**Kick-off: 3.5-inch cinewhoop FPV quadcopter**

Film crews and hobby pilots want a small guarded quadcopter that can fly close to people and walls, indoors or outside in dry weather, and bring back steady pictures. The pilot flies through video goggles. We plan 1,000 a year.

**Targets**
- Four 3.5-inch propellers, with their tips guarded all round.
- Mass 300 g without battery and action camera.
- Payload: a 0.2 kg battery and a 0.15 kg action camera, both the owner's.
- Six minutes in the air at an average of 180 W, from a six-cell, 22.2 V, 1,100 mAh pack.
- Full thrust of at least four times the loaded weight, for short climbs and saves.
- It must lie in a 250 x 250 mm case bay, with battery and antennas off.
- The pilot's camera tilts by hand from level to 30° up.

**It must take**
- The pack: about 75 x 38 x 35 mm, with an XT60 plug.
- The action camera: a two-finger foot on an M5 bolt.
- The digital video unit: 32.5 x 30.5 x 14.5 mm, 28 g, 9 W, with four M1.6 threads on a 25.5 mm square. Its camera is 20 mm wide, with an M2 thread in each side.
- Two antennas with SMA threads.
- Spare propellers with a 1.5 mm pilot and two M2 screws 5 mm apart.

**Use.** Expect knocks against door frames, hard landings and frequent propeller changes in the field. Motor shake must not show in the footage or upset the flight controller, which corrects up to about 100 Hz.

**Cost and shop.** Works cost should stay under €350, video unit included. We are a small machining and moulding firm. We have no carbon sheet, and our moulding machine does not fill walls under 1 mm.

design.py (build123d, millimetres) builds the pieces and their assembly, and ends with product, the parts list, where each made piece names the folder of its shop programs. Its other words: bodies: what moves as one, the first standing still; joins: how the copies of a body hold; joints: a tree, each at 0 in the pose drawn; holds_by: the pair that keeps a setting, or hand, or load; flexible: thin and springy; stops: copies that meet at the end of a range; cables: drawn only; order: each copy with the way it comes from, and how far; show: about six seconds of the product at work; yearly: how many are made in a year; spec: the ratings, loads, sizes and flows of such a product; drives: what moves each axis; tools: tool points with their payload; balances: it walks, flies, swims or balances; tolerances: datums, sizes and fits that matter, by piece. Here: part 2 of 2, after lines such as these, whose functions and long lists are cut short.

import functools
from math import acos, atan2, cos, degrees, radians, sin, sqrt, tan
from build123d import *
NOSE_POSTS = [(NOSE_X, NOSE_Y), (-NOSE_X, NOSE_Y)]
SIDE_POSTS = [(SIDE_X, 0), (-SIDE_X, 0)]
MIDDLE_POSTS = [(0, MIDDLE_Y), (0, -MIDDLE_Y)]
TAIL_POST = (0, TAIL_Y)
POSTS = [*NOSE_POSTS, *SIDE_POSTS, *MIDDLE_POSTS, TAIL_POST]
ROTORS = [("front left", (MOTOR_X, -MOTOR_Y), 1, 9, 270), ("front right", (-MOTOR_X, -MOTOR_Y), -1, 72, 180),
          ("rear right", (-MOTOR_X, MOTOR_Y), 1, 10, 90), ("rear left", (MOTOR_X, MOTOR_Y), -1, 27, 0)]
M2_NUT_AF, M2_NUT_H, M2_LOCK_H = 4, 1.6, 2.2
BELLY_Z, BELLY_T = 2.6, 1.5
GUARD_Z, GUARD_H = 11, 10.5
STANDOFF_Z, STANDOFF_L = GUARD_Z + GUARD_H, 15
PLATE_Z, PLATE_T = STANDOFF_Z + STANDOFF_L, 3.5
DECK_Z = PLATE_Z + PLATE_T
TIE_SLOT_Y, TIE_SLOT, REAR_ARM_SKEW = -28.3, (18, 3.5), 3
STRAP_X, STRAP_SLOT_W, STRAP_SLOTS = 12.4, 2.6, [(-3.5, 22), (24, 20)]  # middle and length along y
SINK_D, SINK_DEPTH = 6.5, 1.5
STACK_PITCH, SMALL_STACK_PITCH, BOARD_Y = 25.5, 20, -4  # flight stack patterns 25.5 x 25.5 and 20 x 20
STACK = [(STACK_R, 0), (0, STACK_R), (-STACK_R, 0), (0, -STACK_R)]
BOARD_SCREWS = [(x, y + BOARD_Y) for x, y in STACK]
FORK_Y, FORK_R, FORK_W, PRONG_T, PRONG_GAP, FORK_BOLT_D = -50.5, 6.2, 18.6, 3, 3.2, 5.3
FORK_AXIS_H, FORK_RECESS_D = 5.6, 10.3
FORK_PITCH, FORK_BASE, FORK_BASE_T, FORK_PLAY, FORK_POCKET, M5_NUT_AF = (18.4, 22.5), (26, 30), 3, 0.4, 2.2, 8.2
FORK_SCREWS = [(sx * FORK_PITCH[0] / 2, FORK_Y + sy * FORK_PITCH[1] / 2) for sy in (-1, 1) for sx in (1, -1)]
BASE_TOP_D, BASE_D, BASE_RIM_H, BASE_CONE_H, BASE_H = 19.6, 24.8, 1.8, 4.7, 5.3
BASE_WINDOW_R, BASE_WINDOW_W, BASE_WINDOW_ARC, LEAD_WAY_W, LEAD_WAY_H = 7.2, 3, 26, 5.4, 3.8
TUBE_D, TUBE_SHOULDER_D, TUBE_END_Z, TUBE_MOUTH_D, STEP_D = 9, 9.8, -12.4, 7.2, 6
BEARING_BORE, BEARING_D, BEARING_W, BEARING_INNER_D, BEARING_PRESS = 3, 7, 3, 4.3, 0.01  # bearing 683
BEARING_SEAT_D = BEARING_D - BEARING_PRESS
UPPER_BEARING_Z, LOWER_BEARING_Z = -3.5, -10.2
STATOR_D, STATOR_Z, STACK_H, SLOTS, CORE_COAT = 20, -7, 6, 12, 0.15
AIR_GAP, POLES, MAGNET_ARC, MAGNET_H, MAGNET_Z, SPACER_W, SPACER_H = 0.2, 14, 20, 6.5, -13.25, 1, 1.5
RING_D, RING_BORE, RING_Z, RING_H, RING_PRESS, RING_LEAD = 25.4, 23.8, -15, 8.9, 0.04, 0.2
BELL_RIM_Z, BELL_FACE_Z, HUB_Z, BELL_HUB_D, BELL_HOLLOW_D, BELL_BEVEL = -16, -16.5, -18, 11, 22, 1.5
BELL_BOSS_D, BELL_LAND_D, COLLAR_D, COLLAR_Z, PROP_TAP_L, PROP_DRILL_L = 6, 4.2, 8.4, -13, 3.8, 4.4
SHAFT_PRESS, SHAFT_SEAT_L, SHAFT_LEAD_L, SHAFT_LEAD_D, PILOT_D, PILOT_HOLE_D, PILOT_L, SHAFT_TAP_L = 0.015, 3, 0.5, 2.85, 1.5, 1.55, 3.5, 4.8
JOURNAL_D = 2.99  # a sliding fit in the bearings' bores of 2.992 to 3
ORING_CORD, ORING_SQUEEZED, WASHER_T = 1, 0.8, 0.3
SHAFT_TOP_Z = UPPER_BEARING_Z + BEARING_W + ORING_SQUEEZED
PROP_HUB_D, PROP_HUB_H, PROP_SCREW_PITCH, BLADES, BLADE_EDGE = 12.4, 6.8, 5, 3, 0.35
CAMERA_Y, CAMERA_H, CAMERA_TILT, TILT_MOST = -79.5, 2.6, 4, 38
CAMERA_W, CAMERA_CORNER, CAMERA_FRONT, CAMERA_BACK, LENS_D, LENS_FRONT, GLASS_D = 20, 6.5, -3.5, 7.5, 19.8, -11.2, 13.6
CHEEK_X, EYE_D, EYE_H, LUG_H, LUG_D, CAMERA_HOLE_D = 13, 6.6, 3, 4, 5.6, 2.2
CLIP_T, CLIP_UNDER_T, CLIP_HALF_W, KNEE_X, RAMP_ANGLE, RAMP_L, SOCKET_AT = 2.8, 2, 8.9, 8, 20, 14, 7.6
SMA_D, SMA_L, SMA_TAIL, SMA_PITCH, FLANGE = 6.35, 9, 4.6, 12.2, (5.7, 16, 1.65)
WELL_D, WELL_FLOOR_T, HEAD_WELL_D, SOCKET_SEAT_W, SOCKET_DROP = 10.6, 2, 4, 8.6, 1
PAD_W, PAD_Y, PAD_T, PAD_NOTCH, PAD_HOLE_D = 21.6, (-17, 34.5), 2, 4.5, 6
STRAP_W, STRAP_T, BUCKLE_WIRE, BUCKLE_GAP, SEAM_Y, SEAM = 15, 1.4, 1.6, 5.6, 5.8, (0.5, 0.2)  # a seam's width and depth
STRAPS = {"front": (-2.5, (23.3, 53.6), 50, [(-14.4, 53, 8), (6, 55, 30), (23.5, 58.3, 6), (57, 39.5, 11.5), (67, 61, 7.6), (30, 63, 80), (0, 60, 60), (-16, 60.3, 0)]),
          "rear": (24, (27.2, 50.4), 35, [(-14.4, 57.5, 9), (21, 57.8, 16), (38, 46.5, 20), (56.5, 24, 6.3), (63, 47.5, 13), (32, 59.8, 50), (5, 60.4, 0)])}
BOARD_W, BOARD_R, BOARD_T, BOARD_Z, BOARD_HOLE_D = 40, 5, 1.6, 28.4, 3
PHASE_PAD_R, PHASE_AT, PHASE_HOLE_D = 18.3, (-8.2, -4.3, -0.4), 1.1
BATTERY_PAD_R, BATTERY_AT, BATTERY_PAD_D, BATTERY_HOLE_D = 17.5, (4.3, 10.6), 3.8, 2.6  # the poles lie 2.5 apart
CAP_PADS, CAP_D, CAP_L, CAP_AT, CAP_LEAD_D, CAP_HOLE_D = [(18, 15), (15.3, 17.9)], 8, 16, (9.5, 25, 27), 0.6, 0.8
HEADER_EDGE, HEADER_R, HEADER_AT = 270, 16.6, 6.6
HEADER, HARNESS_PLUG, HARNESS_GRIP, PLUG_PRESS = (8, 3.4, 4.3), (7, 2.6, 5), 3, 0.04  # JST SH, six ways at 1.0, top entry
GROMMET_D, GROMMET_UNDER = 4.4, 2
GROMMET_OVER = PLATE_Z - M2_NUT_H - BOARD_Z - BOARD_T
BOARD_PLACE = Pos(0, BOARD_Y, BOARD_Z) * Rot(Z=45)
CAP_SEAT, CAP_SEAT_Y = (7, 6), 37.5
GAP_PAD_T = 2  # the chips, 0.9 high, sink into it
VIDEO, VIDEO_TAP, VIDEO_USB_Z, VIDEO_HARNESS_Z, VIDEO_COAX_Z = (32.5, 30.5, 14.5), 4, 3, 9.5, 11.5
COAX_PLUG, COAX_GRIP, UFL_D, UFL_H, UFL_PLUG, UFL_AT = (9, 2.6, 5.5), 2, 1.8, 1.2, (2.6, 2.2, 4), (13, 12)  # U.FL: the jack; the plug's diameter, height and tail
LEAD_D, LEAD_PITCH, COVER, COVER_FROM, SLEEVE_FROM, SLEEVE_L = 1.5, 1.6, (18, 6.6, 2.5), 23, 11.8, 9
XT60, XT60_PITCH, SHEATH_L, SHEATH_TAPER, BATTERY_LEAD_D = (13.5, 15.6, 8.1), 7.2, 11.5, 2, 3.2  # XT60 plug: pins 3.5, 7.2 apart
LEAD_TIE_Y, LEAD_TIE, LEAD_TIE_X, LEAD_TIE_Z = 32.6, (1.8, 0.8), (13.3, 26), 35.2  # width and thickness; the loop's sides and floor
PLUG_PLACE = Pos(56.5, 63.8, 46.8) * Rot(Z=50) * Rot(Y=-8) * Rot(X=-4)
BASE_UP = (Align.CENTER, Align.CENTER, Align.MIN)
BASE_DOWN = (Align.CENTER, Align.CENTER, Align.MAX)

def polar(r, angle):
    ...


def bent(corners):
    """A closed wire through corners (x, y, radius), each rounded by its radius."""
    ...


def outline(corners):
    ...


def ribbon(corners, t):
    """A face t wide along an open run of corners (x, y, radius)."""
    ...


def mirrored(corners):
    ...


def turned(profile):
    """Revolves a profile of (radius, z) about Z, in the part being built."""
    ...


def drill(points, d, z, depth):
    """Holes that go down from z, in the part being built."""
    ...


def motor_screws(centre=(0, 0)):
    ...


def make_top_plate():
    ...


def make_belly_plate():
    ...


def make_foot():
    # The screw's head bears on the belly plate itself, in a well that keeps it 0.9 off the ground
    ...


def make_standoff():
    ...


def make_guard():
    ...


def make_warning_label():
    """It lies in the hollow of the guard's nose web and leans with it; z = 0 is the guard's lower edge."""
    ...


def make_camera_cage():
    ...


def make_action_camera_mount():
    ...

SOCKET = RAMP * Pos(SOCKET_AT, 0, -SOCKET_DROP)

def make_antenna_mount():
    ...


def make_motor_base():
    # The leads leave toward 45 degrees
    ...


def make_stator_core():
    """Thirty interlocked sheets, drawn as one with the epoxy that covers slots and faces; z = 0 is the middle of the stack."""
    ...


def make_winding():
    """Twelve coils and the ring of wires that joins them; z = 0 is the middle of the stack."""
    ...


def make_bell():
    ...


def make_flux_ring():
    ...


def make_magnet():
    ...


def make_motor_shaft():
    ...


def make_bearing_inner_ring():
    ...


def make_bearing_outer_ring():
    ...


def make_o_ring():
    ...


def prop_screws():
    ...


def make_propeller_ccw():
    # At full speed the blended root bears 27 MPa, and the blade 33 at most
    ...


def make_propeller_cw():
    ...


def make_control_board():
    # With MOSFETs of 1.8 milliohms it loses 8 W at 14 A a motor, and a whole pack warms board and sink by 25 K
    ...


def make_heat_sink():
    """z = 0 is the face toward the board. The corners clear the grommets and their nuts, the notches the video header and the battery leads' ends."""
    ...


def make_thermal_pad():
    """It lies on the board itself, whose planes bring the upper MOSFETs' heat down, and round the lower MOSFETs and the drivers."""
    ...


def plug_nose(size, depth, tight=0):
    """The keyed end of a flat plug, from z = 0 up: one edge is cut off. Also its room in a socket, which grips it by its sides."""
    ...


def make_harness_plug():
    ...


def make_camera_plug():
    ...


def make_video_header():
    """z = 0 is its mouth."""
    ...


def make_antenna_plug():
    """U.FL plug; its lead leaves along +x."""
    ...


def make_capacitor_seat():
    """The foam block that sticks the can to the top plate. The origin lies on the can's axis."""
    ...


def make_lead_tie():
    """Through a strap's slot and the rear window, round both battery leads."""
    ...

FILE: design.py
def make_grommet():
    r, neck, top = GROMMET_D / 2, BOARD_HOLE_D / 2, BOARD_T + GROMMET_OVER
    with BuildPart() as grommet:
        turned([(1, -GROMMET_UNDER), (r - 0.4, -GROMMET_UNDER), (r, -1), (r, 0), (neck, 0), (neck, BOARD_T), (r, BOARD_T), (r, top - 1), (r - 0.4, top), (1, top)])
    return grommet.part


def make_capacitor():
    """Its can lies along +y from the origin; the legs are bent up into the board."""
    with BuildPart() as capacitor:
        Cylinder(CAP_D / 2, CAP_L, rotation=(-90, 0, 0), align=BASE_UP)
        fillet(capacitor.edges().filter_by(GeomType.CIRCLE), 0.6)
        for pad, x in zip(CAP_PADS, (1.75, -1.75)):
            foot = (BOARD_PLACE * Pos(pad)).position - Vector(CAP_AT)
            with BuildLine() as leg:
                FilletPolyline((x, 0.5, 0), (x, -2.4 if x > 0 else -1.2, 0), (foot.X, foot.Y, 0), (foot.X, foot.Y, foot.Z + BOARD_T + 0.5), radius=0.6)
            with BuildSketch(Plane((x, 0.5, 0), z_dir=(0, -1, 0))):
                Circle(CAP_LEAD_D / 2)
            sweep(path=leg.wire())
    return capacitor.part


# The video unit's sockets, in its own frame
HARNESS_SOCKET = Pos(0, -VIDEO[1] / 2, VIDEO_HARNESS_Z) * Rot(X=-90)
COAX_SOCKET = Pos(-VIDEO[0] / 2, -2, VIDEO_COAX_Z) * Rot(Z=-90) * Rot(X=-90)
ANTENNA_JACKS = [Pos(s * UFL_AT[0], -s * UFL_AT[1], VIDEO[2]) * Rot(Z=45 - s * 90) for s in (1, -1)]


def make_video_unit():
    length, width, height = VIDEO
    with BuildPart() as unit:
        with BuildSketch():
            RectangleRounded(length, width, 2.5)
        extrude(amount=height)
        chamfer(unit.edges().group_by(Axis.Z)[-1], 0.6)
        with Locations((0, 0, height)), GridLocations(2.2, 0, 9, 1):  # cooling grooves
            Box(1, width - 10, 0.8, align=BASE_DOWN, mode=Mode.SUBTRACT)
        with Locations((0, -width / 2, VIDEO_USB_Z)):  # USB-C socket, reached between the belly plate and the guard
            Box(9, 6, 3.2, mode=Mode.SUBTRACT)
        add([HARNESS_SOCKET * plug_nose(HARNESS_PLUG, HARNESS_GRIP, PLUG_PRESS), COAX_SOCKET * plug_nose(COAX_PLUG, COAX_GRIP, PLUG_PRESS)], mode=Mode.SUBTRACT)
        with Locations(*ANTENNA_JACKS):
            Cylinder(UFL_D / 2, UFL_H, align=BASE_UP)
        with GridLocations(STACK_PITCH, STACK_PITCH, 2, 2):
            Cylinder(0.8, VIDEO_TAP, align=BASE_UP, mode=Mode.SUBTRACT)
    return unit.part


def make_camera():
    """It looks along -y; the origin lies on its tilt axis."""
    with BuildPart() as camera:
        with BuildSketch(Plane.XZ.offset(-CAMERA_FRONT)):
            RectangleRounded(CAMERA_W, CAMERA_W, CAMERA_CORNER)
        extrude(amount=CAMERA_FRONT - CAMERA_BACK)
        chamfer(camera.edges().group_by(Axis.Y)[-1], 1)
        with BuildSketch(Plane.XZ.offset(-CAMERA_FRONT)):
            Circle(LENS_D / 2)
        extrude(amount=CAMERA_FRONT - LENS_FRONT)
        with BuildSketch(Plane.XZ.offset(-LENS_FRONT)):  # the two lips of the lens hood
            Circle(LENS_D / 2 + 0.5)
            Rectangle(8, 2 * LENS_D, mode=Mode.INTERSECT)
        extrude(amount=-2.5)
        for d, depth in ((LENS_D - 2.6, 0.5), (GLASS_D + 1.6, 1), (GLASS_D, 2)):
            with BuildSketch(Plane.XZ.offset(-LENS_FRONT)):
                Circle(d / 2)
            extrude(amount=-depth, mode=Mode.SUBTRACT)
        with Locations((CAMERA_W / 2, 0, 0), (-CAMERA_W / 2, 0, 0)):
            Cylinder(1, 8, rotation=(0, 90, 0), mode=Mode.SUBTRACT)
    return camera.part


def make_camera_lens():
    with BuildPart() as lens:
        with BuildSketch():
            with BuildLine():
                Polyline((0, LENS_FRONT), (0, LENS_FRONT + 2), (GLASS_D / 2, LENS_FRONT + 2), (GLASS_D / 2, LENS_FRONT + 1.3))
                TangentArc((0, LENS_FRONT), (GLASS_D / 2, LENS_FRONT + 1.3), tangent=(1, 0))
            make_face()
        revolve(axis=Axis.Y)
    return lens.part


def make_antenna_socket():
    """SMA jack, 1/4-36 UNS, with a flange tapped M2 twice, whose face is z = 0."""
    with BuildPart() as socket:
        with BuildSketch():
            SlotOverall(FLANGE[1], FLANGE[0], rotation=90)
        extrude(amount=-FLANGE[2])
        r = SMA_D / 2
        turned([(0, -SMA_TAIL), (1.1, -SMA_TAIL), (1.1, 0), (r, 0), (r, SMA_L - 0.4), (r - 0.4, SMA_L), (2.3, SMA_L), (2.3, SMA_L - 1.9), (0, SMA_L - 1.9)])
        drill([(0, SMA_PITCH / 2), (0, -SMA_PITCH / 2)], 2, 0, FLANGE[2])
    return socket.part


def plug_section(grow):
    """The XT60 key: the bevelled edge lies beside the minus pin and the black lead, the square edge beside the plus pin and the red lead."""
    _, w, h = (size / 2 + grow for size in XT60)
    return outline([(w, h, 0.6), (2.6 - w, h, 0.6), (-w, h - 2.6, 0.6), (-w, 2.6 - h, 0.6), (2.6 - w, -h, 0.6), (w, -h, 0.6)])


def make_plug_body():
    """Along +x from the origin, where the leads enter the sheath."""
    with BuildPart() as body:
        extrude(Plane.YZ.offset(SHEATH_L) * plug_section(0), amount=XT60[0])
        extrude(Plane.YZ.offset(SHEATH_L) * plug_section(0.5), amount=1.2)
        extrude(Plane.YZ.offset(SHEATH_L + XT60[0]) * plug_section(-0.8), amount=-8, mode=Mode.SUBTRACT)
        with Locations(*[(SHEATH_L + 3.6, 0, s * XT60[2] / 2) for s in (1, -1)]):  # the sunk field on each flat
            Box(3, 9.5, 0.6, mode=Mode.SUBTRACT)
        with BuildSketch(Plane.YZ), GridLocations(XT60_PITCH, 0, 2, 1):
            Circle(1.75)
        extrude(amount=SHEATH_L + XT60[0], mode=Mode.SUBTRACT)
    return body.part


def make_plug_sheath():
    """It tapers to one mouth for both leads, and has four curved grip grooves on each flat."""
    _, wide, high = XT60
    with BuildPart() as sheath:
        for x, less in ((0, SHEATH_TAPER), (SHEATH_L, 0)):
            with BuildSketch(Plane.YZ.offset(x)):
                RectangleRounded(wide - less, high - less / 4, 2.4)
        loft(ruled=True)
        with BuildSketch(Plane.YZ), GridLocations(XT60_PITCH, 0, 2, 1):
            Circle(2.4)
        extrude(amount=SHEATH_L, mode=Mode.SUBTRACT)
        with BuildSketch(Plane.YZ):
            RectangleRounded(wide - SHEATH_TAPER - 1.2, high - 2.2, 1.8)
        extrude(amount=3, mode=Mode.SUBTRACT)
        for s in (1, -1):
            with BuildSketch(Plane.XY.offset(s * (high / 2 - 0.45))), Locations((SHEATH_L / 2, 0)), GridLocations(1.8, 0, 4, 1):
                SlotArc(Edge.make_three_point_arc((0.5, -3.8), (-0.3, 0), (0.5, 3.8)), 0.7)
            extrude(amount=s, mode=Mode.SUBTRACT)
    return sheath.part


def make_plug_pin():
    with BuildPart() as pin:
        with BuildSketch(Plane.YZ.offset(SHEATH_L - 4)):
            Circle(1.75)
        extrude(amount=XT60[0] + 3)
        with Locations((SHEATH_L + XT60[0], 0, 0)):
            Box(10, 0.4, 4, mode=Mode.SUBTRACT)
            Box(10, 4, 0.4, mode=Mode.SUBTRACT)
    return pin.part


def make_lead_cover():
    length, width, height = COVER
    with BuildPart() as cover:
        Box(length, width, height, align=(Align.MIN, Align.CENTER, Align.MAX))
        with Locations((0, 0, -0.3)):
            Box(length, width - 1.2, height - 0.7, align=(Align.MIN, Align.CENTER, Align.MAX), mode=Mode.SUBTRACT)
    return cover.part


def make_lead_sleeve():
    with BuildPart() as sleeve:
        with BuildSketch(Plane.YZ):
            SlotCenterToCenter(2 * LEAD_PITCH, LEAD_D + 0.9)
            SlotCenterToCenter(2 * LEAD_PITCH, LEAD_D + 0.1, mode=Mode.SUBTRACT)
        extrude(amount=SLEEVE_L)
    return sleeve.part


# ---------------------------------------------------------------- battery deck

def pad_corners():
    x, (front, rear) = PAD_W / 2, PAD_Y
    half = [(4.5, front, 3), (x, front + 1, 4), (x, rear - 1, 4), (4.5, rear, 3)]
    return [(0, front + PAD_NOTCH, 3), *half, (0, rear - PAD_NOTCH, 3), *mirrored(half)]


def make_battery_pad():
    with BuildPart() as pad:
        with BuildSketch():
            add(outline(pad_corners()))
            with Locations(BOARD_SCREWS[1]):
                Circle(PAD_HOLE_D / 2, mode=Mode.SUBTRACT)
        extrude(amount=PAD_T)
    return pad.part


def strap(which):
    """From the buckle's bar down through one slot, under the plate, up through the other, through the buckle and back on itself."""
    _, bar, lean, run = STRAPS[which]
    under, eye = PLATE_Z - STRAP_T / 2, BUCKLE_WIRE / 2 + STRAP_T
    path = [(*bar, 0), (STRAP_X, DECK_Z + 1.5, 2), (STRAP_X, under, 0.9), (-STRAP_X, under, 0.9), (-STRAP_X, DECK_Z + 2.5, 6), *run]
    free = [(-STRAP_X, PLATE_Z + 1, 0), *path[4:]]
    with BuildPart() as band:
        with BuildSketch(Plane.XZ):
            add(ribbon(path, STRAP_T))
            with Locations(bar):
                Circle(eye - 0.4)
                Circle(BUCKLE_WIRE / 2, mode=Mode.SUBTRACT)
        extrude(amount=STRAP_W / 2, both=True)
        for y in (SEAM_Y, -SEAM_Y):  # the seams along both edges
            with BuildSketch(Plane.XZ.offset(y)):
                add(ribbon(free, STRAP_T + SEAM[1]))
                add(ribbon(free, STRAP_T - 2 * SEAM[1]), mode=Mode.SUBTRACT)
            extrude(amount=SEAM[0] / 2, both=True, mode=Mode.SUBTRACT)
        with BuildSketch(Plane.XY.offset(run[-1][1] - 1.6)), Locations((run[-1][0] - 1, 0)):  # its round end
            Rectangle(STRAP_W / 2, STRAP_W + 2, align=(Align.MIN, Align.CENTER))
            with Locations((STRAP_W / 2 + 0.4, 0)):
                Circle(STRAP_W / 2 + 0.1, mode=Mode.SUBTRACT)
        extrude(amount=4, mode=Mode.SUBTRACT)
    return band.part


def make_front_strap():
    return strap("front")


def make_rear_strap():
    return strap("rear")


def make_buckle():
    """A wire loop; the bar that is sewn in lies along y through the origin."""
    half = STRAP_W / 2 + 2.4
    path = bent([(0, -half, 2.2), (BUCKLE_GAP, -half, 2.2), (BUCKLE_GAP, half, 2.2), (0, half, 2.2)])
    with BuildPart() as buckle:
        with BuildSketch(Plane(path @ 0, z_dir=path % 0)):
            Circle(BUCKLE_WIRE / 2)
        sweep(path=path)
    return buckle.part


# ---------------------------------------------------------------- standard parts

SOCKET_AF = {1.6: 1.5, 2: 1.5, 3: 2}


def screw(d, length, button=False):
    """ISO 4762 cap screw, or ISO 7380 button head."""
    head, high = ({2: (3.5, 1.3), 3: (5.7, 1.65)} if button else {1.6: (3, 1.6), 2: (3.8, 2)})[d]
    with BuildPart() as bolt:
        with BuildSketch(Plane.XZ):
            with BuildLine():
                shank = [(0, high), (0, -length), (0.38 * d, -length), (d / 2, 0.12 * d - length), (d / 2, 0), (head / 2, 0)]
                if button:
                    Polyline((0.45 * d, high), *shank, (head / 2, 0.25))
                    RadiusArc((head / 2, 0.25), (0.45 * d, high), -0.55 * head)
                else:
                    Polyline(*shank, (head / 2, high - 0.2), (head / 2 - 0.2, high), close=True)
            make_face()
        revolve(axis=Axis.Z)
        with BuildSketch(Plane.XY.offset(high)):
            RegularPolygon((1.3 if button and d == 2 else SOCKET_AF[d]) / 2, 6, major_radius=False)
        extrude(amount=-0.55 * high, mode=Mode.SUBTRACT)
    return bolt.part


def nut(lock=False):
    """ISO 4032 M2, or ISO 10511 M2 with its nylon ring."""
    with BuildPart() as part:
        with BuildSketch():
            RegularPolygon(M2_NUT_AF / 2, 6, major_radius=False)
        extrude(amount=M2_NUT_H)
        if lock:
            Cylinder(1.9, M2_LOCK_H, align=BASE_UP)
        drill([(0, 0)], 2, M2_LOCK_H, M2_LOCK_H)
    return part.part


def make_washer():
    with BuildPart() as washer:
        turned([(1.1, 0), (2.5, 0), (2.5, WASHER_T), (1.1, WASHER_T)])
    return washer.part


# ---------------------------------------------------------------- places

FLIP = Rot(X=180)
CORNERS = [(x, y, degrees(atan2(-y, -x))) for x, y in SIDE_POSTS + MIDDLE_POSTS]
STATORS = [Pos(x, y, PLATE_Z) * Rot(Z=edge + 180) for _, (x, y), _, _, edge in ROTORS]
ARMS = [place * Rot(Z=45 + skew) for place, skew in zip(STATORS, (0, 0, REAR_ARM_SKEW, -REAR_ARM_SKEW))]  # +x runs in along the arm
SPINNERS = [Pos(x, y, PLATE_Z) * Rot(Z=angle) for _, (x, y), _, angle, _ in ROTORS]
CLIPS = [Pos(x, y, DECK_Z) * Rot(Z=angle) for x, y, angle in CORNERS[:2]]
SOCKET_SCREWS = [clip * SOCKET * Pos(0, s * SMA_PITCH / 2) for clip in CLIPS for s in (1, -1)]
CAMERA_PLACE = Pos(0, CAMERA_Y, DECK_Z + CAMERA_H) * Rot(X=-CAMERA_TILT)
VIDEO_PLACE = Pos(0, 0, BELLY_Z + BELLY_T) * Rot(Z=45)
HEADER_PLACE = BOARD_PLACE * Rot(Z=HEADER_EDGE) * Pos(HEADER_R, HEADER_AT, -HEADER[2]) * Rot(Z=90)
BUCKLES = [Pos(x, y, z) * Rot(Y=-lean) for y, (x, z), lean, _ in STRAPS.values()]

if __name__ == "__main__":
    standoff, foot, antenna_mount, antenna_socket = make_standoff(), make_foot(), make_antenna_mount(), make_antenna_socket()
    motor_base, stator_core, winding, bell, flux_ring, magnet = make_motor_base(), make_stator_core(), make_winding(), make_bell(), make_flux_ring(), make_magnet()
    shaft, inner_ring, outer_ring, o_ring, washer = make_motor_shaft(), make_bearing_inner_ring(), make_bearing_outer_ring(), make_o_ring(), make_washer()
    propeller_ccw, propeller_cw, grommet, buckle = make_propeller_ccw(), make_propeller_cw(), make_grommet(), make_buckle()
    lead_cover, lead_sleeve, plug_pin, harness_plug, antenna_plug = make_lead_cover(), make_lead_sleeve(), make_plug_pin(), make_harness_plug(), make_antenna_plug()
    m2_nut, lock_nut, m2_cap, prop_screw, m16_cap = nut(), nut(lock=True), screw(2, 8), screw(2, 10), screw(1.6, 5)
    m2_button = {length: screw(2, length, button=True) for length in (4, 6, 8, 12, 18)}
    m3_button = {length: screw(3, length, button=True) for length in (8, 12, 16, 25)}
    assembly = Compound(children=[
        Pos(0, 0, PLATE_Z) * make_top_plate(),  # Top plate-1
        Pos(0, 0, BELLY_Z) * make_belly_plate(),  # Belly plate-1
        Pos(0, 0, GUARD_Z) * make_guard(),  # Propeller guard-1
        Pos(0, 0, GUARD_Z) * make_warning_label(),  # Warning label-1
        *[Pos(x, y, STANDOFF_Z) * standoff for x, y in POSTS],  # Standoff
        *[Pos(x, y) * Rot(Z=angle) * foot for x, y, angle in CORNERS],  # Foot
        *[Pos(x, y, DECK_Z + EYE_H) * m3_button[12] for x, y in NOSE_POSTS],  # Mount screw, thread lock
        *[Pos(x, y, DECK_Z + CLIP_T) * m3_button[12] for x, y in SIDE_POSTS],  # Mount screw, thread lock
        *[Pos(x, y, DECK_Z - SINK_DEPTH) * m3_button[8] for x, y in MIDDLE_POSTS],  # Deck screw, thread lock
        Pos(*TAIL_POST, DECK_Z) * m3_button[8],  # Deck screw, thread lock-3
        *[Pos(x, y, GUARD_Z) * FLIP * m3_button[16] for x, y in (*NOSE_POSTS, TAIL_POST)],  # Guard screw, nylon patch
        *[Pos(x, y, BELLY_Z) * FLIP * m3_button[25] for x, y, _ in CORNERS],  # Belly screw, nylon patch
        Pos(0, 0, DECK_Z) * make_camera_cage(),  # Camera cage-1
        CAMERA_PLACE * make_camera(),  # Camera-1
        CAMERA_PLACE * make_camera_lens(),  # Camera lens-1
        *[CAMERA_PLACE * Rot(Y=s * 90) * Pos(0, 0, CHEEK_X) * m2_button[6] for s in (1, -1)],  # Camera screw
        Pos(0, FORK_Y, PLATE_Z) * make_action_camera_mount(),  # Action camera mount-1
        *[Pos(x, y, DECK_Z + LUG_H) * m2_button[12] for x, y in FORK_SCREWS[:2]],  # Cage screw
        *[Pos(x, y, DECK_Z) * m2_button[8] for x, y in FORK_SCREWS[2:]],  # Small screw
        *[place * Pos(0, 0, WELL_FLOOR_T) * m2_button[4] for place in SOCKET_SCREWS],  # Socket screw
        *[Pos(x, y, PLATE_Z - FORK_BASE_T) * Rot(Z=30) * m2_nut for x, y in FORK_SCREWS],  # Nut
        *[clip * antenna_mount for clip in CLIPS],  # Antenna mount
        *[clip * SOCKET * antenna_socket for clip in CLIPS],  # Antenna socket
        *[place * motor_base for place in STATORS],  # Motor base
        *[place * Pos(0, 0, STATOR_Z - STACK_H / 2) * stator_core for place in STATORS],  # Stator core
        *[place * Pos(0, 0, STATOR_Z - STACK_H / 2) * winding for place in STATORS],  # Stator winding
        *[place * Pos(0, 0, z) * outer_ring for place in STATORS for z in (UPPER_BEARING_Z, LOWER_BEARING_Z)],  # Bearing outer ring
        *[place * Pos(0, 0, z) * inner_ring for place in SPINNERS for z in (UPPER_BEARING_Z, LOWER_BEARING_Z)],  # Bearing inner ring
        *[place * bell for place in SPINNERS],  # Rotor bell
        *[place * Pos(0, 0, RING_Z) * flux_ring for place in SPINNERS],  # Rotor flux ring
        *[place * Rot(Z=k * 360 / POLES - MAGNET_ARC / 2) * Pos(0, 0, MAGNET_Z) * magnet for place in SPINNERS for k in range(POLES)],  # Rotor magnet
        *[place * shaft for place in SPINNERS],  # Motor shaft
        *[place * Pos(0, 0, SHAFT_TOP_Z - ORING_SQUEEZED / 2) * o_ring for place in SPINNERS],  # Preload O-ring
        *[place * Pos(0, 0, SHAFT_TOP_Z) * washer for place in SPINNERS],  # Shaft washer
        *[place * Pos(0, 0, SHAFT_TOP_Z + WASHER_T) * m2_button[4] for place in SPINNERS],  # Shaft screw
        *[place * Pos(x, y, PLATE_T) * m2_cap for place in STATORS for x, y in motor_screws()],  # Motor screw, thread lock
        *[place * Pos(0, 0, HUB_Z) * propeller_ccw for place in SPINNERS[::2]],  # Propeller CCW
        *[place * Pos(0, 0, HUB_Z) * propeller_cw for place in SPINNERS[1::2]],  # Propeller CW
        *[place * Pos(x, y, HUB_Z - PROP_HUB_H) * FLIP * prop_screw for place in SPINNERS for x, y in prop_screws()],  # Propeller screw, nylon patch
        *[arm * Pos(SLEEVE_FROM, 0, -LEAD_D / 2 - 0.45) * lead_sleeve for arm in ARMS],  # Lead sleeve
        *[arm * Pos(COVER_FROM, 0) * lead_cover for arm in ARMS],  # Lead cover
        BOARD_PLACE * make_control_board(),  # Control board-1
        Pos(CAP_AT) * make_capacitor(),  # Capacitor-1
        Pos(CAP_AT[0], CAP_SEAT_Y, CAP_AT[2]) * make_capacitor_seat(),  # Capacitor seat-1
        BOARD_PLACE * Pos(0, 0, -GAP_PAD_T) * make_heat_sink(),  # Heat sink-1
        BOARD_PLACE * Pos(0, 0, -GAP_PAD_T) * make_thermal_pad(),  # Thermal pad-1
        Pos(0, LEAD_TIE_Y) * make_lead_tie(),  # Lead tie-1
        *[Pos(x, y, BOARD_Z) * grommet for x, y in BOARD_SCREWS],  # Grommet
        *[Pos(x, y, DECK_Z) * m2_button[18] for x, y in BOARD_SCREWS],  # Board screw
        *[Pos(x, y, PLATE_Z - M2_NUT_H) * m2_nut for x, y in BOARD_SCREWS],  # Nut
        *[Pos(x, y, BOARD_Z - GROMMET_UNDER) * FLIP * lock_nut for x, y in BOARD_SCREWS],  # Lock nut
        VIDEO_PLACE * make_video_unit(),  # Video unit-1
        HEADER_PLACE * make_video_header(),  # Video header-1
        *[place * harness_plug for place in (HEADER_PLACE, VIDEO_PLACE * HARNESS_SOCKET)],  # Harness plug
        VIDEO_PLACE * COAX_SOCKET * make_camera_plug(),  # Camera plug-1
        *[VIDEO_PLACE * jack * antenna_plug for jack in ANTENNA_JACKS],  # Antenna plug
        *[Pos(x, y, BELLY_Z) * FLIP * m16_cap for x, y in STACK],  # Video screw, thread lock
        PLUG_PLACE * make_plug_body(),  # Battery plug-1
        PLUG_PLACE * make_plug_sheath(),  # Plug sheath-1
        *[PLUG_PLACE * Pos(0, s * XT60_PITCH / 2) * plug_pin for s in (-1, 1)],  # Plug pin
        Pos(0, 0, DECK_Z) * make_battery_pad(),  # Battery pad-1
        Pos(0, STRAPS["front"][0]) * make_front_strap(),  # Front strap-1
        Pos(0, STRAPS["rear"][0]) * make_rear_strap(),  # Rear strap-1
        BUCKLES[0] * buckle,  # Front buckle-1
        BUCKLES[1] * buckle,  # Rear buckle-1
    ])

# ---------------------------------------------------------------- product

def copies(name, first, count=1):
    return [f"{name}-{k}" for k in range(first, first + count)]


def of_motor(name, k, each=1):
    """The copies of a piece that belong to motor k, counted from 0."""
    return copies(name, k * each + 1, each)


def made(name, material, finish, **more):
    return {name: {"folder": name.lower().replace(" ", "_"), "material": material, "finish": finish, **more}}


def thread(d, start, end, male=False):
    return {"male": male, "d": d, "pitch": {1.6: 0.35, 2: 0.4, 3: 0.5}[d], "from": list(start), "to": list(end)}


def button_m2(length, finish="stainless steel", lock="thread lock"):
    return {"bought": f"button head socket screw M2x{length}, {lock}", "material": "stainless steel 304", "finish": finish, "threads": [thread(2, (0, 0, 0), (0, 0, -length), male=True)]}


def put(names, way=None, travel=None, **more):
    return {"put": names, **({"from": [round(v, 4) for v in way], "travel": travel} if way else {}), **more}


def along(place, way):
    return tuple((place * Pos(way)).position - place.position)


def point(place, at, way=None):
    """A cable's point on the frame, given in a place's own coordinates."""
    return ["frame", [round(v, 2) for v in (place * Pos(at)).position], *([[round(v, 3) for v in along(place, way)]] if way else [])]


UP, DOWN, WORLD = (0, 0, 1), (0, 0, -1), Location()
MOTORS = range(len(ROTORS))
PROPELLERS = [f"Propeller {'CCW' if sense > 0 else 'CW'}-{k // 2 + 1}" for k, (_, _, sense, _, _) in enumerate(ROTORS)]
CAMERA_UNIT, PLUG_UNIT = "HD camera 1/1.7 inch with lens and coaxial lead, 20 mm wide", "XT60H plug, male, 60 A, with sheath"
STRAP_UNIT = "hook-and-loop battery strap 15 x 230 with buckle"


def motor_steps(k):
    own = functools.partial(of_motor, k=k)
    outer, inner = own("Bearing outer ring", each=2), own("Bearing inner ring", each=2)
    # The stator is wound, given its leads and varnished by itself. The finished rotor is balanced to G 6.3 with dabs of putty in the bell's hollow
    stator = [put(own("Stator core")), put(own("Stator winding"), in_place="wound")]
    rotor = [put(own("Rotor bell")), put(own("Motor shaft"), UP, 13), put(own("Rotor flux ring"), UP, 6), put(own("Rotor magnet", each=POLES), UP, 10)]
    motor = [put(own("Motor base")), put([outer[0], inner[0]], UP, 6), put([outer[1], inner[1]], DOWN, 8), put([f"@stator {k + 1}"], DOWN, 10),
             put([f"@rotor {k + 1}"], DOWN, 18), put(own("Preload O-ring"), UP, 6), put(own("Shaft washer"), UP, 6), put(own("Shaft screw"), UP, 8)]
    return [{"group": f"{name} {k + 1}", "steps": steps} for name, steps in (("stator", stator), ("rotor", rotor), ("motor", motor))]


def motor_leads(k):
    """They end under the board, where an iron reaches them once the belly is lowered."""
    edge, arm = BOARD_PLACE * Rot(Z=ROTORS[k][4]), ARMS[k]
    for at, side in zip(PHASE_AT, (LEAD_PITCH, 0, -LEAD_PITCH)):
        z = -LEAD_D / 2 - 0.45
        yield {"d": LEAD_D, "finish": "black rubber", "through": [
            point(STATORS[k] * Rot(Z=45), (BASE_WINDOW_R, side, -BASE_H - 0.5), UP), point(arm, (SLEEVE_FROM, side, z), (1, 0, 0)), point(arm, (COVER_FROM + COVER[0] + 0.5, side, z), (1, 0, 0)),
            *(point(edge, (r, at, -LEAD_D / 2), (-1, 0, 0)) for r in (BOARD_W / 2 + 0.5, PHASE_PAD_R))]}


def battery_lead(at, side, colour, bends):
    return {"d": BATTERY_LEAD_D, "finish": colour, "through": [
        point(BOARD_PLACE, (BATTERY_PAD_R, at, BOARD_T + BATTERY_LEAD_D / 2), (1, 0, 0)), *(point(WORLD, *bend) for bend in bends),
        point(PLUG_PLACE, (0, side * XT60_PITCH / 2, 0), (1, 0, 0)), point(PLUG_PLACE, (SHEATH_L - 4, side * XT60_PITCH / 2, 0), (1, 0, 0))]}


# The video unit's leads are long enough to plug in with the belly 25 below its place. Their slack lies in the well between the ducts, clear of the intakes
def video_wire(k, colour):
    """One of six: battery, ground, transmit, receive, ground, control signal. Between the plugs they run as a bundle."""
    end, (aside, over, _) = (k - 2.5, 0, HARNESS_GRIP - HARNESS_PLUG[2]), polar(0.8, 60 * k)
    y, low, r = aside - VIDEO[1] / 2 - 7, VIDEO_HARNESS_Z, 2.7
    loop = [((-5, y, low + 2 * r + over), (-1, 0, 0)), ((-16, y, low + 2 * r + over), (-1, 0, 0)), ((-16 - r - over, y, low + r), DOWN),
            ((-16, y, low - over), (1, 0, 0)), ((-7, y, low - over), (1, 0, 0))]
    return {"d": 0.8, "finish": colour, "through": [point(HEADER_PLACE, end, DOWN), *(point(VIDEO_PLACE, *bend) for bend in loop), point(VIDEO_PLACE * HARNESS_SOCKET, end, UP)]}


def pigtail(k):
    side = Rot(Z=180 * k)
    loop = [((31, 0, 28), (0.5, 0, -1)), ((37, 0, 14), DOWN), ((32.5, 0, 9.5), (-1, 0, 0)), ((28, 0, 14), UP)]
    return {"d": 1.2, "finish": "black rubber", "through": [point(CLIPS[k] * SOCKET, (0, 0, -SMA_TAIL), DOWN), *(point(side, *bend) for bend in loop),
                                                            point(VIDEO_PLACE * ANTENNA_JACKS[k], (UFL_PLUG[2], 0, UFL_PLUG[1] - 0.8), (-1, 0, 0))]}


def camera_lead():
    x = -VIDEO[0] / 2 - 2.2
    loop = [((x - 1, 8, VIDEO_COAX_Z + 1.5), (-0.3, 1, 0)), ((x - 2.5, 14, 7), DOWN), ((x - 3.5, 8, 1.5), (0, -1, 0)), ((x - 3.5, -6, 3), (0, -1, 0.3))]
    return {"d": 2, "finish": "black rubber", "through": [
        point(VIDEO_PLACE * COAX_SOCKET, (-(COAX_PLUG[0] + 1) / 2, 0, -2.2), (-1, 0, 0)), *(point(VIDEO_PLACE, *bend) for bend in loop),
        point(WORLD, (-5.5, -28.5, 21.5), (0, -0.5, 0.85)), point(WORLD, (-6.5, -42, 28), (0.15, -1, 0)), point(WORLD, (0, -64, 29.5), (0, -1, 0.3)),
        ["camera", *point(CAMERA_PLACE, (0, CAMERA_BACK, -6), (0, -1, 0.6))[1:]]]}


product = {
    "name": "3.5-inch cinewhoop FPV quadcopter drone",
    "yearly": 1000,
    "pieces": {
        **made("Top plate", "aluminium 7075-T6", "#232325 anodised aluminium"),
        **made("Belly plate", "aluminium 7075-T6", "#232325 anodised aluminium"),
        **made("Propeller guard", "PC", "#7a00e6 clear plastic"),
        **made("Standoff", "aluminium 6061-T6", "#8b9199 anodised aluminium", threads=[thread(3, (0, 0, 0), (0, 0, STANDOFF_L))]),
        **made("Foot", "TPU", "#1d1d1f plastic"),
        **made("Camera cage", "TPU", "#1d1d1f plastic"),
        **made("Action camera mount", "TPU", "#1d1d1f plastic"),
        **made("Antenna mount", "PA12", "#1d1d1f plastic"),
        **made("Motor base", "aluminium 6061-T6", "#2b2c30 anodised aluminium", threads=[thread(2, (x, y, 0), (x, y, -BASE_H)) for x, y in motor_screws()]),
        **made("Rotor bell", "aluminium 7075-T6", "#2b2a31 anodised aluminium", threads=[thread(2, (x, y, HUB_Z), (x, y, HUB_Z + PROP_TAP_L)) for x, y in prop_screws()]),
        **made("Rotor flux ring", "mild steel S235", "#2f2c37 paint"),
        **made("Motor shaft", "stainless steel 420", "stainless steel", threads=[thread(2, (0, 0, SHAFT_TOP_Z), (0, 0, SHAFT_TOP_Z - SHAFT_TAP_L))]),
        **made("Propeller CCW", "PC", "#101014 clear plastic"),
        **made("Propeller CW", "PC", "#101014 clear plastic"),
        **made("Control board", "FR4", "black plastic"),
        **made("Heat sink", "aluminium 6061-T6", "#232325 anodised aluminium"),
        **made("Battery pad", "silicone", "#cfd3d6 plastic"),
        # Stator cores are sold by their size, stacked and insulated; the shop has no sheet this thin
        "Stator core": {"bought": "stator core 2006, 12 slots, bore 9, interlocked 0.2 mm electrical steel, epoxy coated 0.15", "material": "electrical steel", "finish": "steel", "grams": 6.5},
        # Bought as wire, and wound in place
        "Stator winding": {"bought": "brushless motor stator winding 2006, 2150 KV, 22.2 V 18 A, enamelled copper wire", "material": "copper", "finish": "copper", "grams": 3.2},
        "Rotor magnet": {"bought": "arc magnet N52H 4 x 1.7 x 6.5, nickel plated", "material": "neodymium", "finish": "nickel", "grams": 0.31},
        "Bearing inner ring": {"bought": "BEARING 683"},
        "Bearing outer ring": {"bought": "BEARING 683"},
        "Preload O-ring": {"bought": "ORING 3x1"},
        "Shaft washer": {"bought": "ISO7089 M2"},
        "Shaft screw": button_m2(4, "blackened steel"),
        "Socket screw": button_m2(4),
        "Camera screw": button_m2(6, "blackened steel", "nylon patch"),
        "Small screw": button_m2(8),
        "Cage screw": button_m2(12),
        "Board screw": button_m2(18),
        "Motor screw, thread lock": {"bought": "ISO4762 M2x8", "finish": "blackened steel"},
        "Propeller screw, nylon patch": {"bought": "ISO4762 M2x10", "finish": "stainless steel"},
        "Video screw, thread lock": {"bought": "ISO4762 M1.6x5", "finish": "stainless steel"},
        "Deck screw, thread lock": {"bought": "ISO7380 M3x8", "finish": "stainless steel"},
        "Mount screw, thread lock": {"bought": "ISO7380 M3x12", "finish": "stainless steel"},
        "Guard screw, nylon patch": {"bought": "ISO7380 M3x16", "finish": "stainless steel"},
        "Belly screw, nylon patch": {"bought": "ISO7380 M3x25", "finish": "stainless steel"},
        "Nut": {"bought": "ISO4032 M2"},
        "Lock nut": {"bought": "ISO10511 M2"},
        "Grommet": {"bought": "flight controller damping grommet M2", "material": "silicone", "finish": "#2c7fb8 rubber", "grams": 0.1},
        "Capacitor": {"bought": "electrolytic capacitor 330 uF 35 V, low ESR, 8 x 16", "material": "aluminium", "finish": "#b9b4bd plastic", "grams": 1.4},
        "Thermal pad": {"bought": "thermal gap pad 3 W/mK, 2 thick, adhesive on both faces", "material": "silicone", "finish": "grey rubber", "grams": 3.8},
        "Video header": {"bought": "JST SH header BM06B-SRSS-TB", "material": "PA6", "finish": "white plastic", "grams": 0.1},
        "Harness plug": {"bought": "JST SH plug SHR-06V, on the six-wire harness", "material": "PA6", "finish": "white plastic", "grams": 0.1},
        "Camera plug": {"bought": "micro-coaxial plug, on the camera's lead", "material": "PA6", "finish": "black plastic", "grams": 0.15},
        "Antenna plug": {"bought": "U.FL plug, on the antenna jack's pigtail", "material": "brass", "finish": "gold", "grams": 0.06},
        "Capacitor seat": {"bought": "double-sided foam pad 7 x 6 x 8", "material": "foam", "finish": "black rubber", "grams": 0.05},
        "Lead tie": {"bought": "cable tie 1.8 x 70", "material": "PA6", "finish": "black plastic", "grams": 0.1, "flexible": True},
        "Video unit": {"bought": "digital video transmitter and control link, O3 air unit, 7.4 to 26.4 V 9 W", "material": "aluminium", "finish": "#26262a paint", "grams": 28,
                       "threads": [thread(1.6, (x, y, 0), (x, y, VIDEO_TAP)) for x in (STACK_PITCH / 2, -STACK_PITCH / 2) for y in (STACK_PITCH / 2, -STACK_PITCH / 2)]},
        "Camera": {"bought": CAMERA_UNIT, "material": "PC", "finish": "#343436 plastic", "grams": 7.8,
                   "threads": [thread(2, (s * CAMERA_W / 2, 0, 0), (s * (CAMERA_W / 2 - 4), 0, 0)) for s in (1, -1)]},
        "Camera lens": {"bought": CAMERA_UNIT, "material": "glass", "finish": "#333a44 paint", "grams": 0.5},
        "Antenna socket": {"bought": "SMA antenna jack, long barrel, with two-hole flange and 50 mm pigtail", "material": "brass", "finish": "gold", "grams": 2.2,
                           "threads": [thread(2, (0, s * SMA_PITCH / 2, 0), (0, s * SMA_PITCH / 2, -FLANGE[2])) for s in (1, -1)]},
        "Battery plug": {"bought": PLUG_UNIT, "material": "PA6", "finish": "#2a2a2c plastic", "grams": 1.1},
        "Plug sheath": {"bought": PLUG_UNIT, "material": "PA6", "finish": "#5e6063 plastic", "grams": 0.7},
        "Plug pin": {"bought": PLUG_UNIT, "material": "brass", "finish": "gold", "grams": 1.1},
        "Lead sleeve": {"bought": "heat-shrink sleeve 4 x 9", "material": "HDPE", "finish": "black plastic", "grams": 0.05},
        "Lead cover": {"bought": "self-adhesive motor wire cover 6.6 x 18", "material": "PC", "finish": "clear", "grams": 0.15},
        "Warning label": {"bought": "self-adhesive polycarbonate label 36 x 8, printed in three lines: KEEP HANDS CLEAR / UNPLUG PACK BEFORE / TOUCHING PROPELLERS",
                          "material": "PC", "finish": "#f2c21a plastic", "grams": 0.1},
        "Front strap": {"bought": f"{STRAP_UNIT}, front", "material": "fabric", "finish": "#252629 fabric", "grams": 3.2},
        "Rear strap": {"bought": f"{STRAP_UNIT}, rear", "material": "fabric", "finish": "#252629 fabric", "grams": 3.2},
        "Front buckle": {"bought": f"{STRAP_UNIT}, front", "material": "stainless steel 304", "finish": "chrome", "grams": 0.75},
        "Rear buckle": {"bought": f"{STRAP_UNIT}, rear", "material": "stainless steel 304", "finish": "chrome", "grams": 0.75},
    },
    "bodies": {
        "frame": ["Top plate-1"],
        **{f"{name} rotor": [PROPELLERS[k], *of_motor("Rotor magnet", k, POLES), *of_motor("Bearing inner ring", k, 2), *of_motor("Propeller screw, nylon patch", k, 2),
                             *(f"{piece}-{k + 1}" for piece in ("Rotor bell", "Rotor flux ring", "Motor shaft", "Preload O-ring", "Shaft washer", "Shaft screw"))]
           for k, (name, *_) in enumerate(ROTORS)},
        "camera": ["Camera-1", "Camera lens-1", *copies("Camera screw", 1, 2)],
    },
    "joins": [
        *([f"Stator core-{k + 1}", f"Motor base-{k + 1}", "glue"] for k in MOTORS),
        *([f"Stator winding-{k + 1}", f"Stator core-{k + 1}", "tie"] for k in MOTORS),
        *([ring, f"Motor base-{k + 1}", "press"] for k in MOTORS for ring in of_motor("Bearing outer ring", k, 2)),
        *([magnet, f"Rotor flux ring-{k + 1}", "glue"] for k in MOTORS for magnet in of_motor("Rotor magnet", k, POLES)),
        *([f"Rotor flux ring-{k + 1}", f"Rotor bell-{k + 1}", "press"] for k in MOTORS),
        *([f"Motor shaft-{k + 1}", f"Rotor bell-{k + 1}", "press"] for k in MOTORS),
        *([f"Lead cover-{k + 1}", "Top plate-1", "glue"] for k in MOTORS),
        ["Battery pad-1", "Top plate-1", "glue"],  # self-adhesive sheet
        ["Warning label-1", "Propeller guard-1", "glue"],
        # Each strap is threaded through two slots of the plate, and closes on itself by hook and loop
        ["Front strap-1", "Top plate-1", "tie"],
        ["Rear strap-1", "Top plate-1", "tie"],
        ["Camera lens-1", "Camera-1", "glue"],
        ["Capacitor-1", "Control board-1", "solder"],
        ["Capacitor seat-1", "Top plate-1", "glue"],
        ["Capacitor-1", "Capacitor seat-1", "glue"],
        ["Thermal pad-1", "Heat sink-1", "glue"],
        ["Thermal pad-1", "Control board-1", "glue"],
        ["Video header-1", "Control board-1", "solder"],
        ["Harness plug-1", "Video header-1", "press"],
        *([plug, "Video unit-1", "press"] for plug in ("Harness plug-2", "Camera plug-1", *copies("Antenna plug", 1, 2))),
        ["Lead tie-1", "Top plate-1", "tie"],
    ],
    "joints": [
        *({"name": f"{name} motor", "type": "hinge", "on": "frame", "moves": f"{name} rotor", "at": [x, y, PLATE_Z + STATOR_Z], "axis": [0, 0, sense]} for name, (x, y), sense, *_ in ROTORS),
        {"name": "camera tilt", "type": "hinge", "on": "frame", "moves": "camera", "at": [0, CAMERA_Y, DECK_Z + CAMERA_H], "axis": [-1, 0, 0],
         "range": [-CAMERA_TILT, TILT_MOST - CAMERA_TILT], "holds_by": ["Camera cage-1", "Camera-1"]},
    ],
    # The camera's back meets the hood's lip when it looks level, and its lens the hood when it looks up
    "stops": [{"joint": "camera tilt", "at": tilt - CAMERA_TILT, "between": ["Camera cage-1", "Camera-1"]} for tilt in (0, TILT_MOST)],
    # 4.4 mN m/A: 14 A for as long as a pack lasts, in the propeller's wash, and 18 A at peak; 40,000 rpm under load
    "drives": [{"joint": f"{name} motor", "by": [f"Stator winding-{k + 1}", f"Rotor flux ring-{k + 1}"], "rated": 0.06, "peak": 0.08, "speed": 240000} for k, (name, *_) in enumerate(ROTORS)],
    # The owner's battery on the deck, and action camera on the fork; that camera's fingers and bolt make the second tilt hinge
    "tools": [{"on": "Battery pad-1", "at": [0, sum(y for y, *_ in STRAPS.values()) / 2, DECK_Z + PAD_T], "payload_kg": 0.2}, {"on": "Action camera mount-1", "at": [0, FORK_Y, DECK_Z + FORK_AXIS_H], "payload_kg": 0.15}],
    "tolerances": {
        "Motor base": {"general": "ISO 2768-fH", "features": [*({"at": [BEARING_SEAT_D / 2, 0, z + BEARING_W / 2], "size": "JS6"} for z in (UPPER_BEARING_Z, LOWER_BEARING_Z)),
                                                              {"at": [TUBE_D / 2, 0, STATOR_Z - STACK_H / 2], "size": "h7"}]},
        "Rotor bell": {"general": "ISO 2768-fH", "features": [{"at": [BEARING_BORE / 2, 0, LOWER_BEARING_Z - SHAFT_SEAT_L / 2], "size": "H6"},
                                                              {"at": [(RING_BORE + RING_PRESS) / 2, 0, (RING_Z + MAGNET_Z) / 2], "size": "js7"}]},
        "Rotor flux ring": {"general": "ISO 2768-fH", "features": [{"at": [RING_BORE / 2, 0, RING_H / 2], "size": "H7"}]},
        "Motor shaft": {"general": "ISO 2768-fH", "features": [{"at": [(BEARING_BORE + SHAFT_PRESS) / 2, 0, LOWER_BEARING_Z - SHAFT_SEAT_L / 2], "size": "js5"},
                                                               {"at": [JOURNAL_D / 2, 0, LOWER_BEARING_Z + BEARING_W], "size": "js5"}]},
    },
    "balances": True,
    # Battery rail: the owner's six-cell pack, 22.2 V (25.2 V full), 8 to 9 A hovering and 72 A in bursts, by the XT60 plug and two 14 AWG leads to the board.
    #   Each motor: its own bridge of six 40 A MOSFETs on the board, three 20 AWG leads, 18 A at peak. No encoders or brakes: the bridge reads the back EMF and brakes.
    #   Video unit: 0.4 A from the battery rail, with its serial pair and the control signal, by the six-wire harness; camera by the coaxial bundle; antenna sockets by two pigtails.
    # 5 V rail: step-down converter on the board, 0.5 A, for the 4.6 V rail and the speed controllers' own 3.3 V regulator, 20 mA. 7 V rail: regulator for up to 40 V, 12 mA of its 50, for the gate drivers.
    # 4.6 V rail: from the 5 V rail or from USB, through a diode each, for the receiver pads and the 3.3 V rail. USB reaches neither bridges nor video unit.
    # 3.3 V rail: regulator, 0.3 A, for the flight controller, gyro, barometer and log memory. Stop: disarming or loss of the link cuts all four bridges; the plug is the main switch, and there is no fuse.
    "cables": [
        *(lead for k in MOTORS for lead in motor_leads(k)),
        battery_lead(BATTERY_AT[0], -1, "black rubber", [((23.6, LEAD_TIE_Y, 37.6), (0.35, 0.8, 0.48)), ((41, 46.5, 45), (0.72, 0.68, 0.12))]),
        battery_lead(BATTERY_AT[1], 1, "#d3202a rubber", [((20, LEAD_TIE_Y, 37.6), (0.35, 0.8, 0.48)), ((37.5, 49.5, 45), (0.72, 0.68, 0.12))]),
        *(video_wire(k, colour) for k, colour in enumerate(("#d3202a rubber", "black rubber", "white rubber", "grey rubber", "#5b3a21 rubber", "#e2b818 rubber"))),
        *(pigtail(k) for k in range(2)),
        camera_lead(),
    ],
    "order": [
        put(["Top plate-1"]),
        *(put([f"Antenna mount-{k + 1}"], path=[[-s * 14, 0, 0], [0, 0, 15]]) for k, s in enumerate((1, -1))),
        *(step for k, clip in enumerate(CLIPS) for step in (
            put([f"Antenna socket-{k + 1}"], along(clip * SOCKET, DOWN), 20), put(copies("Socket screw", 1 + 2 * k, 2), along(clip * SOCKET, UP), 10))),
        put(["Action camera mount-1"], DOWN, 18), put(copies("Nut", 1, 4), DOWN, 5), put(copies("Small screw", 1, 2), UP, 10),
        put(["Camera cage-1"], UP, 10), put(copies("Cage screw", 1, 2), UP, 14),
        put(["Camera-1", "Camera lens-1"], DOWN, 25), put(["Camera screw-1"], (1, 0, 0), 8), put(["Camera screw-2"], (-1, 0, 0), 8),
        *(step for k in MOTORS for step in motor_steps(k)),
        put([f"@motor {k + 1}" for k in MOTORS], DOWN, 10), put(copies("Motor screw, thread lock", 1, 16), UP, 10),
        *(put([f"Lead sleeve-{k + 1}"], path=[[round(v, 2) for v in along(arm, (2, 0, 0))], [0, 0, -5]]) for k, arm in enumerate(ARMS)),
        put(copies("Lead cover", 1, 4), DOWN, 5),
        put(copies("Board screw", 1, 4), UP, 18), put(copies("Nut", 5, 4), DOWN, 14), put(["Battery pad-1"], UP, 5),
        put(["Front strap-1", "Front buckle-1"], in_place="threaded"), put(["Rear strap-1", "Rear buckle-1"], in_place="threaded"),
        # The battery leads are soldered to the loose board, and pass up through the rear window before they get their plug. The motor leads are soldered once it hangs
        {"group": "board", "steps": [put(["Control board-1"]), put(["Video header-1"], DOWN, 5), put(copies("Grommet", 1, 4), UP, 6), put(["Capacitor-1"], DOWN, 8),
                                     put(["Thermal pad-1"], DOWN, 8), put(["Heat sink-1"], DOWN, 8)]},
        put(["Capacitor seat-1"], DOWN, 5), put(["@board"], DOWN, 15), put(copies("Lock nut", 1, 4), DOWN, 6), put(["Harness plug-1"], DOWN, 5),
        put(["Battery plug-1", "Plug sheath-1", *copies("Plug pin", 1, 2)], UP, 10), put(["Lead tie-1"], in_place="tied"),
        put(copies("Standoff", 1, 7), DOWN, 6), put([*copies("Mount screw, thread lock", 1, 4), *copies("Deck screw, thread lock", 1, 3)], UP, 13),
        put(["Propeller guard-1"], DOWN, 15), put(copies("Guard screw, nylon patch", 1, 3), DOWN, 18), put(["Warning label-1"], (0, -1, 0), 5),
        {"group": "belly", "steps": [put(["Belly plate-1"]), put(["Video unit-1"], UP, 5), put(copies("Video screw, thread lock", 1, 4), DOWN, 6),
                                     *(put([f"Foot-{k + 1}"], tuple(polar(-1, angle)), 14) for k, (_, _, angle) in enumerate(CORNERS)),
                                     put(["Harness plug-2"], along(VIDEO_PLACE * HARNESS_SOCKET, DOWN), 5), put(["Camera plug-1"], along(VIDEO_PLACE * COAX_SOCKET, DOWN), 5),
                                     put(copies("Antenna plug", 1, 2), UP, 3)]},
        put(["@belly"], DOWN, 25), put(copies("Belly screw, nylon patch", 1, 4), DOWN, 27),
        put(PROPELLERS, DOWN, 12), put(copies("Propeller screw, nylon patch", 1, 8), DOWN, 10),
    ],
    "show": [
        {"move": {"camera tilt": 22}, "seconds": 1},
        {"move": {f"{name} motor": 360 for name, *_ in ROTORS}, "seconds": 1.5},
        {"move": {f"{name} motor": 2880 for name, *_ in ROTORS}, "seconds": 3, "steady": True},
        {"move": {"camera tilt": 0}, "seconds": 1},
    ],
    "spec": {"grams": 300, "size": [220, 215, None], "volts": 22.2, "watts": 180, "run_hours": 0.1, "rpm": 40000},
}
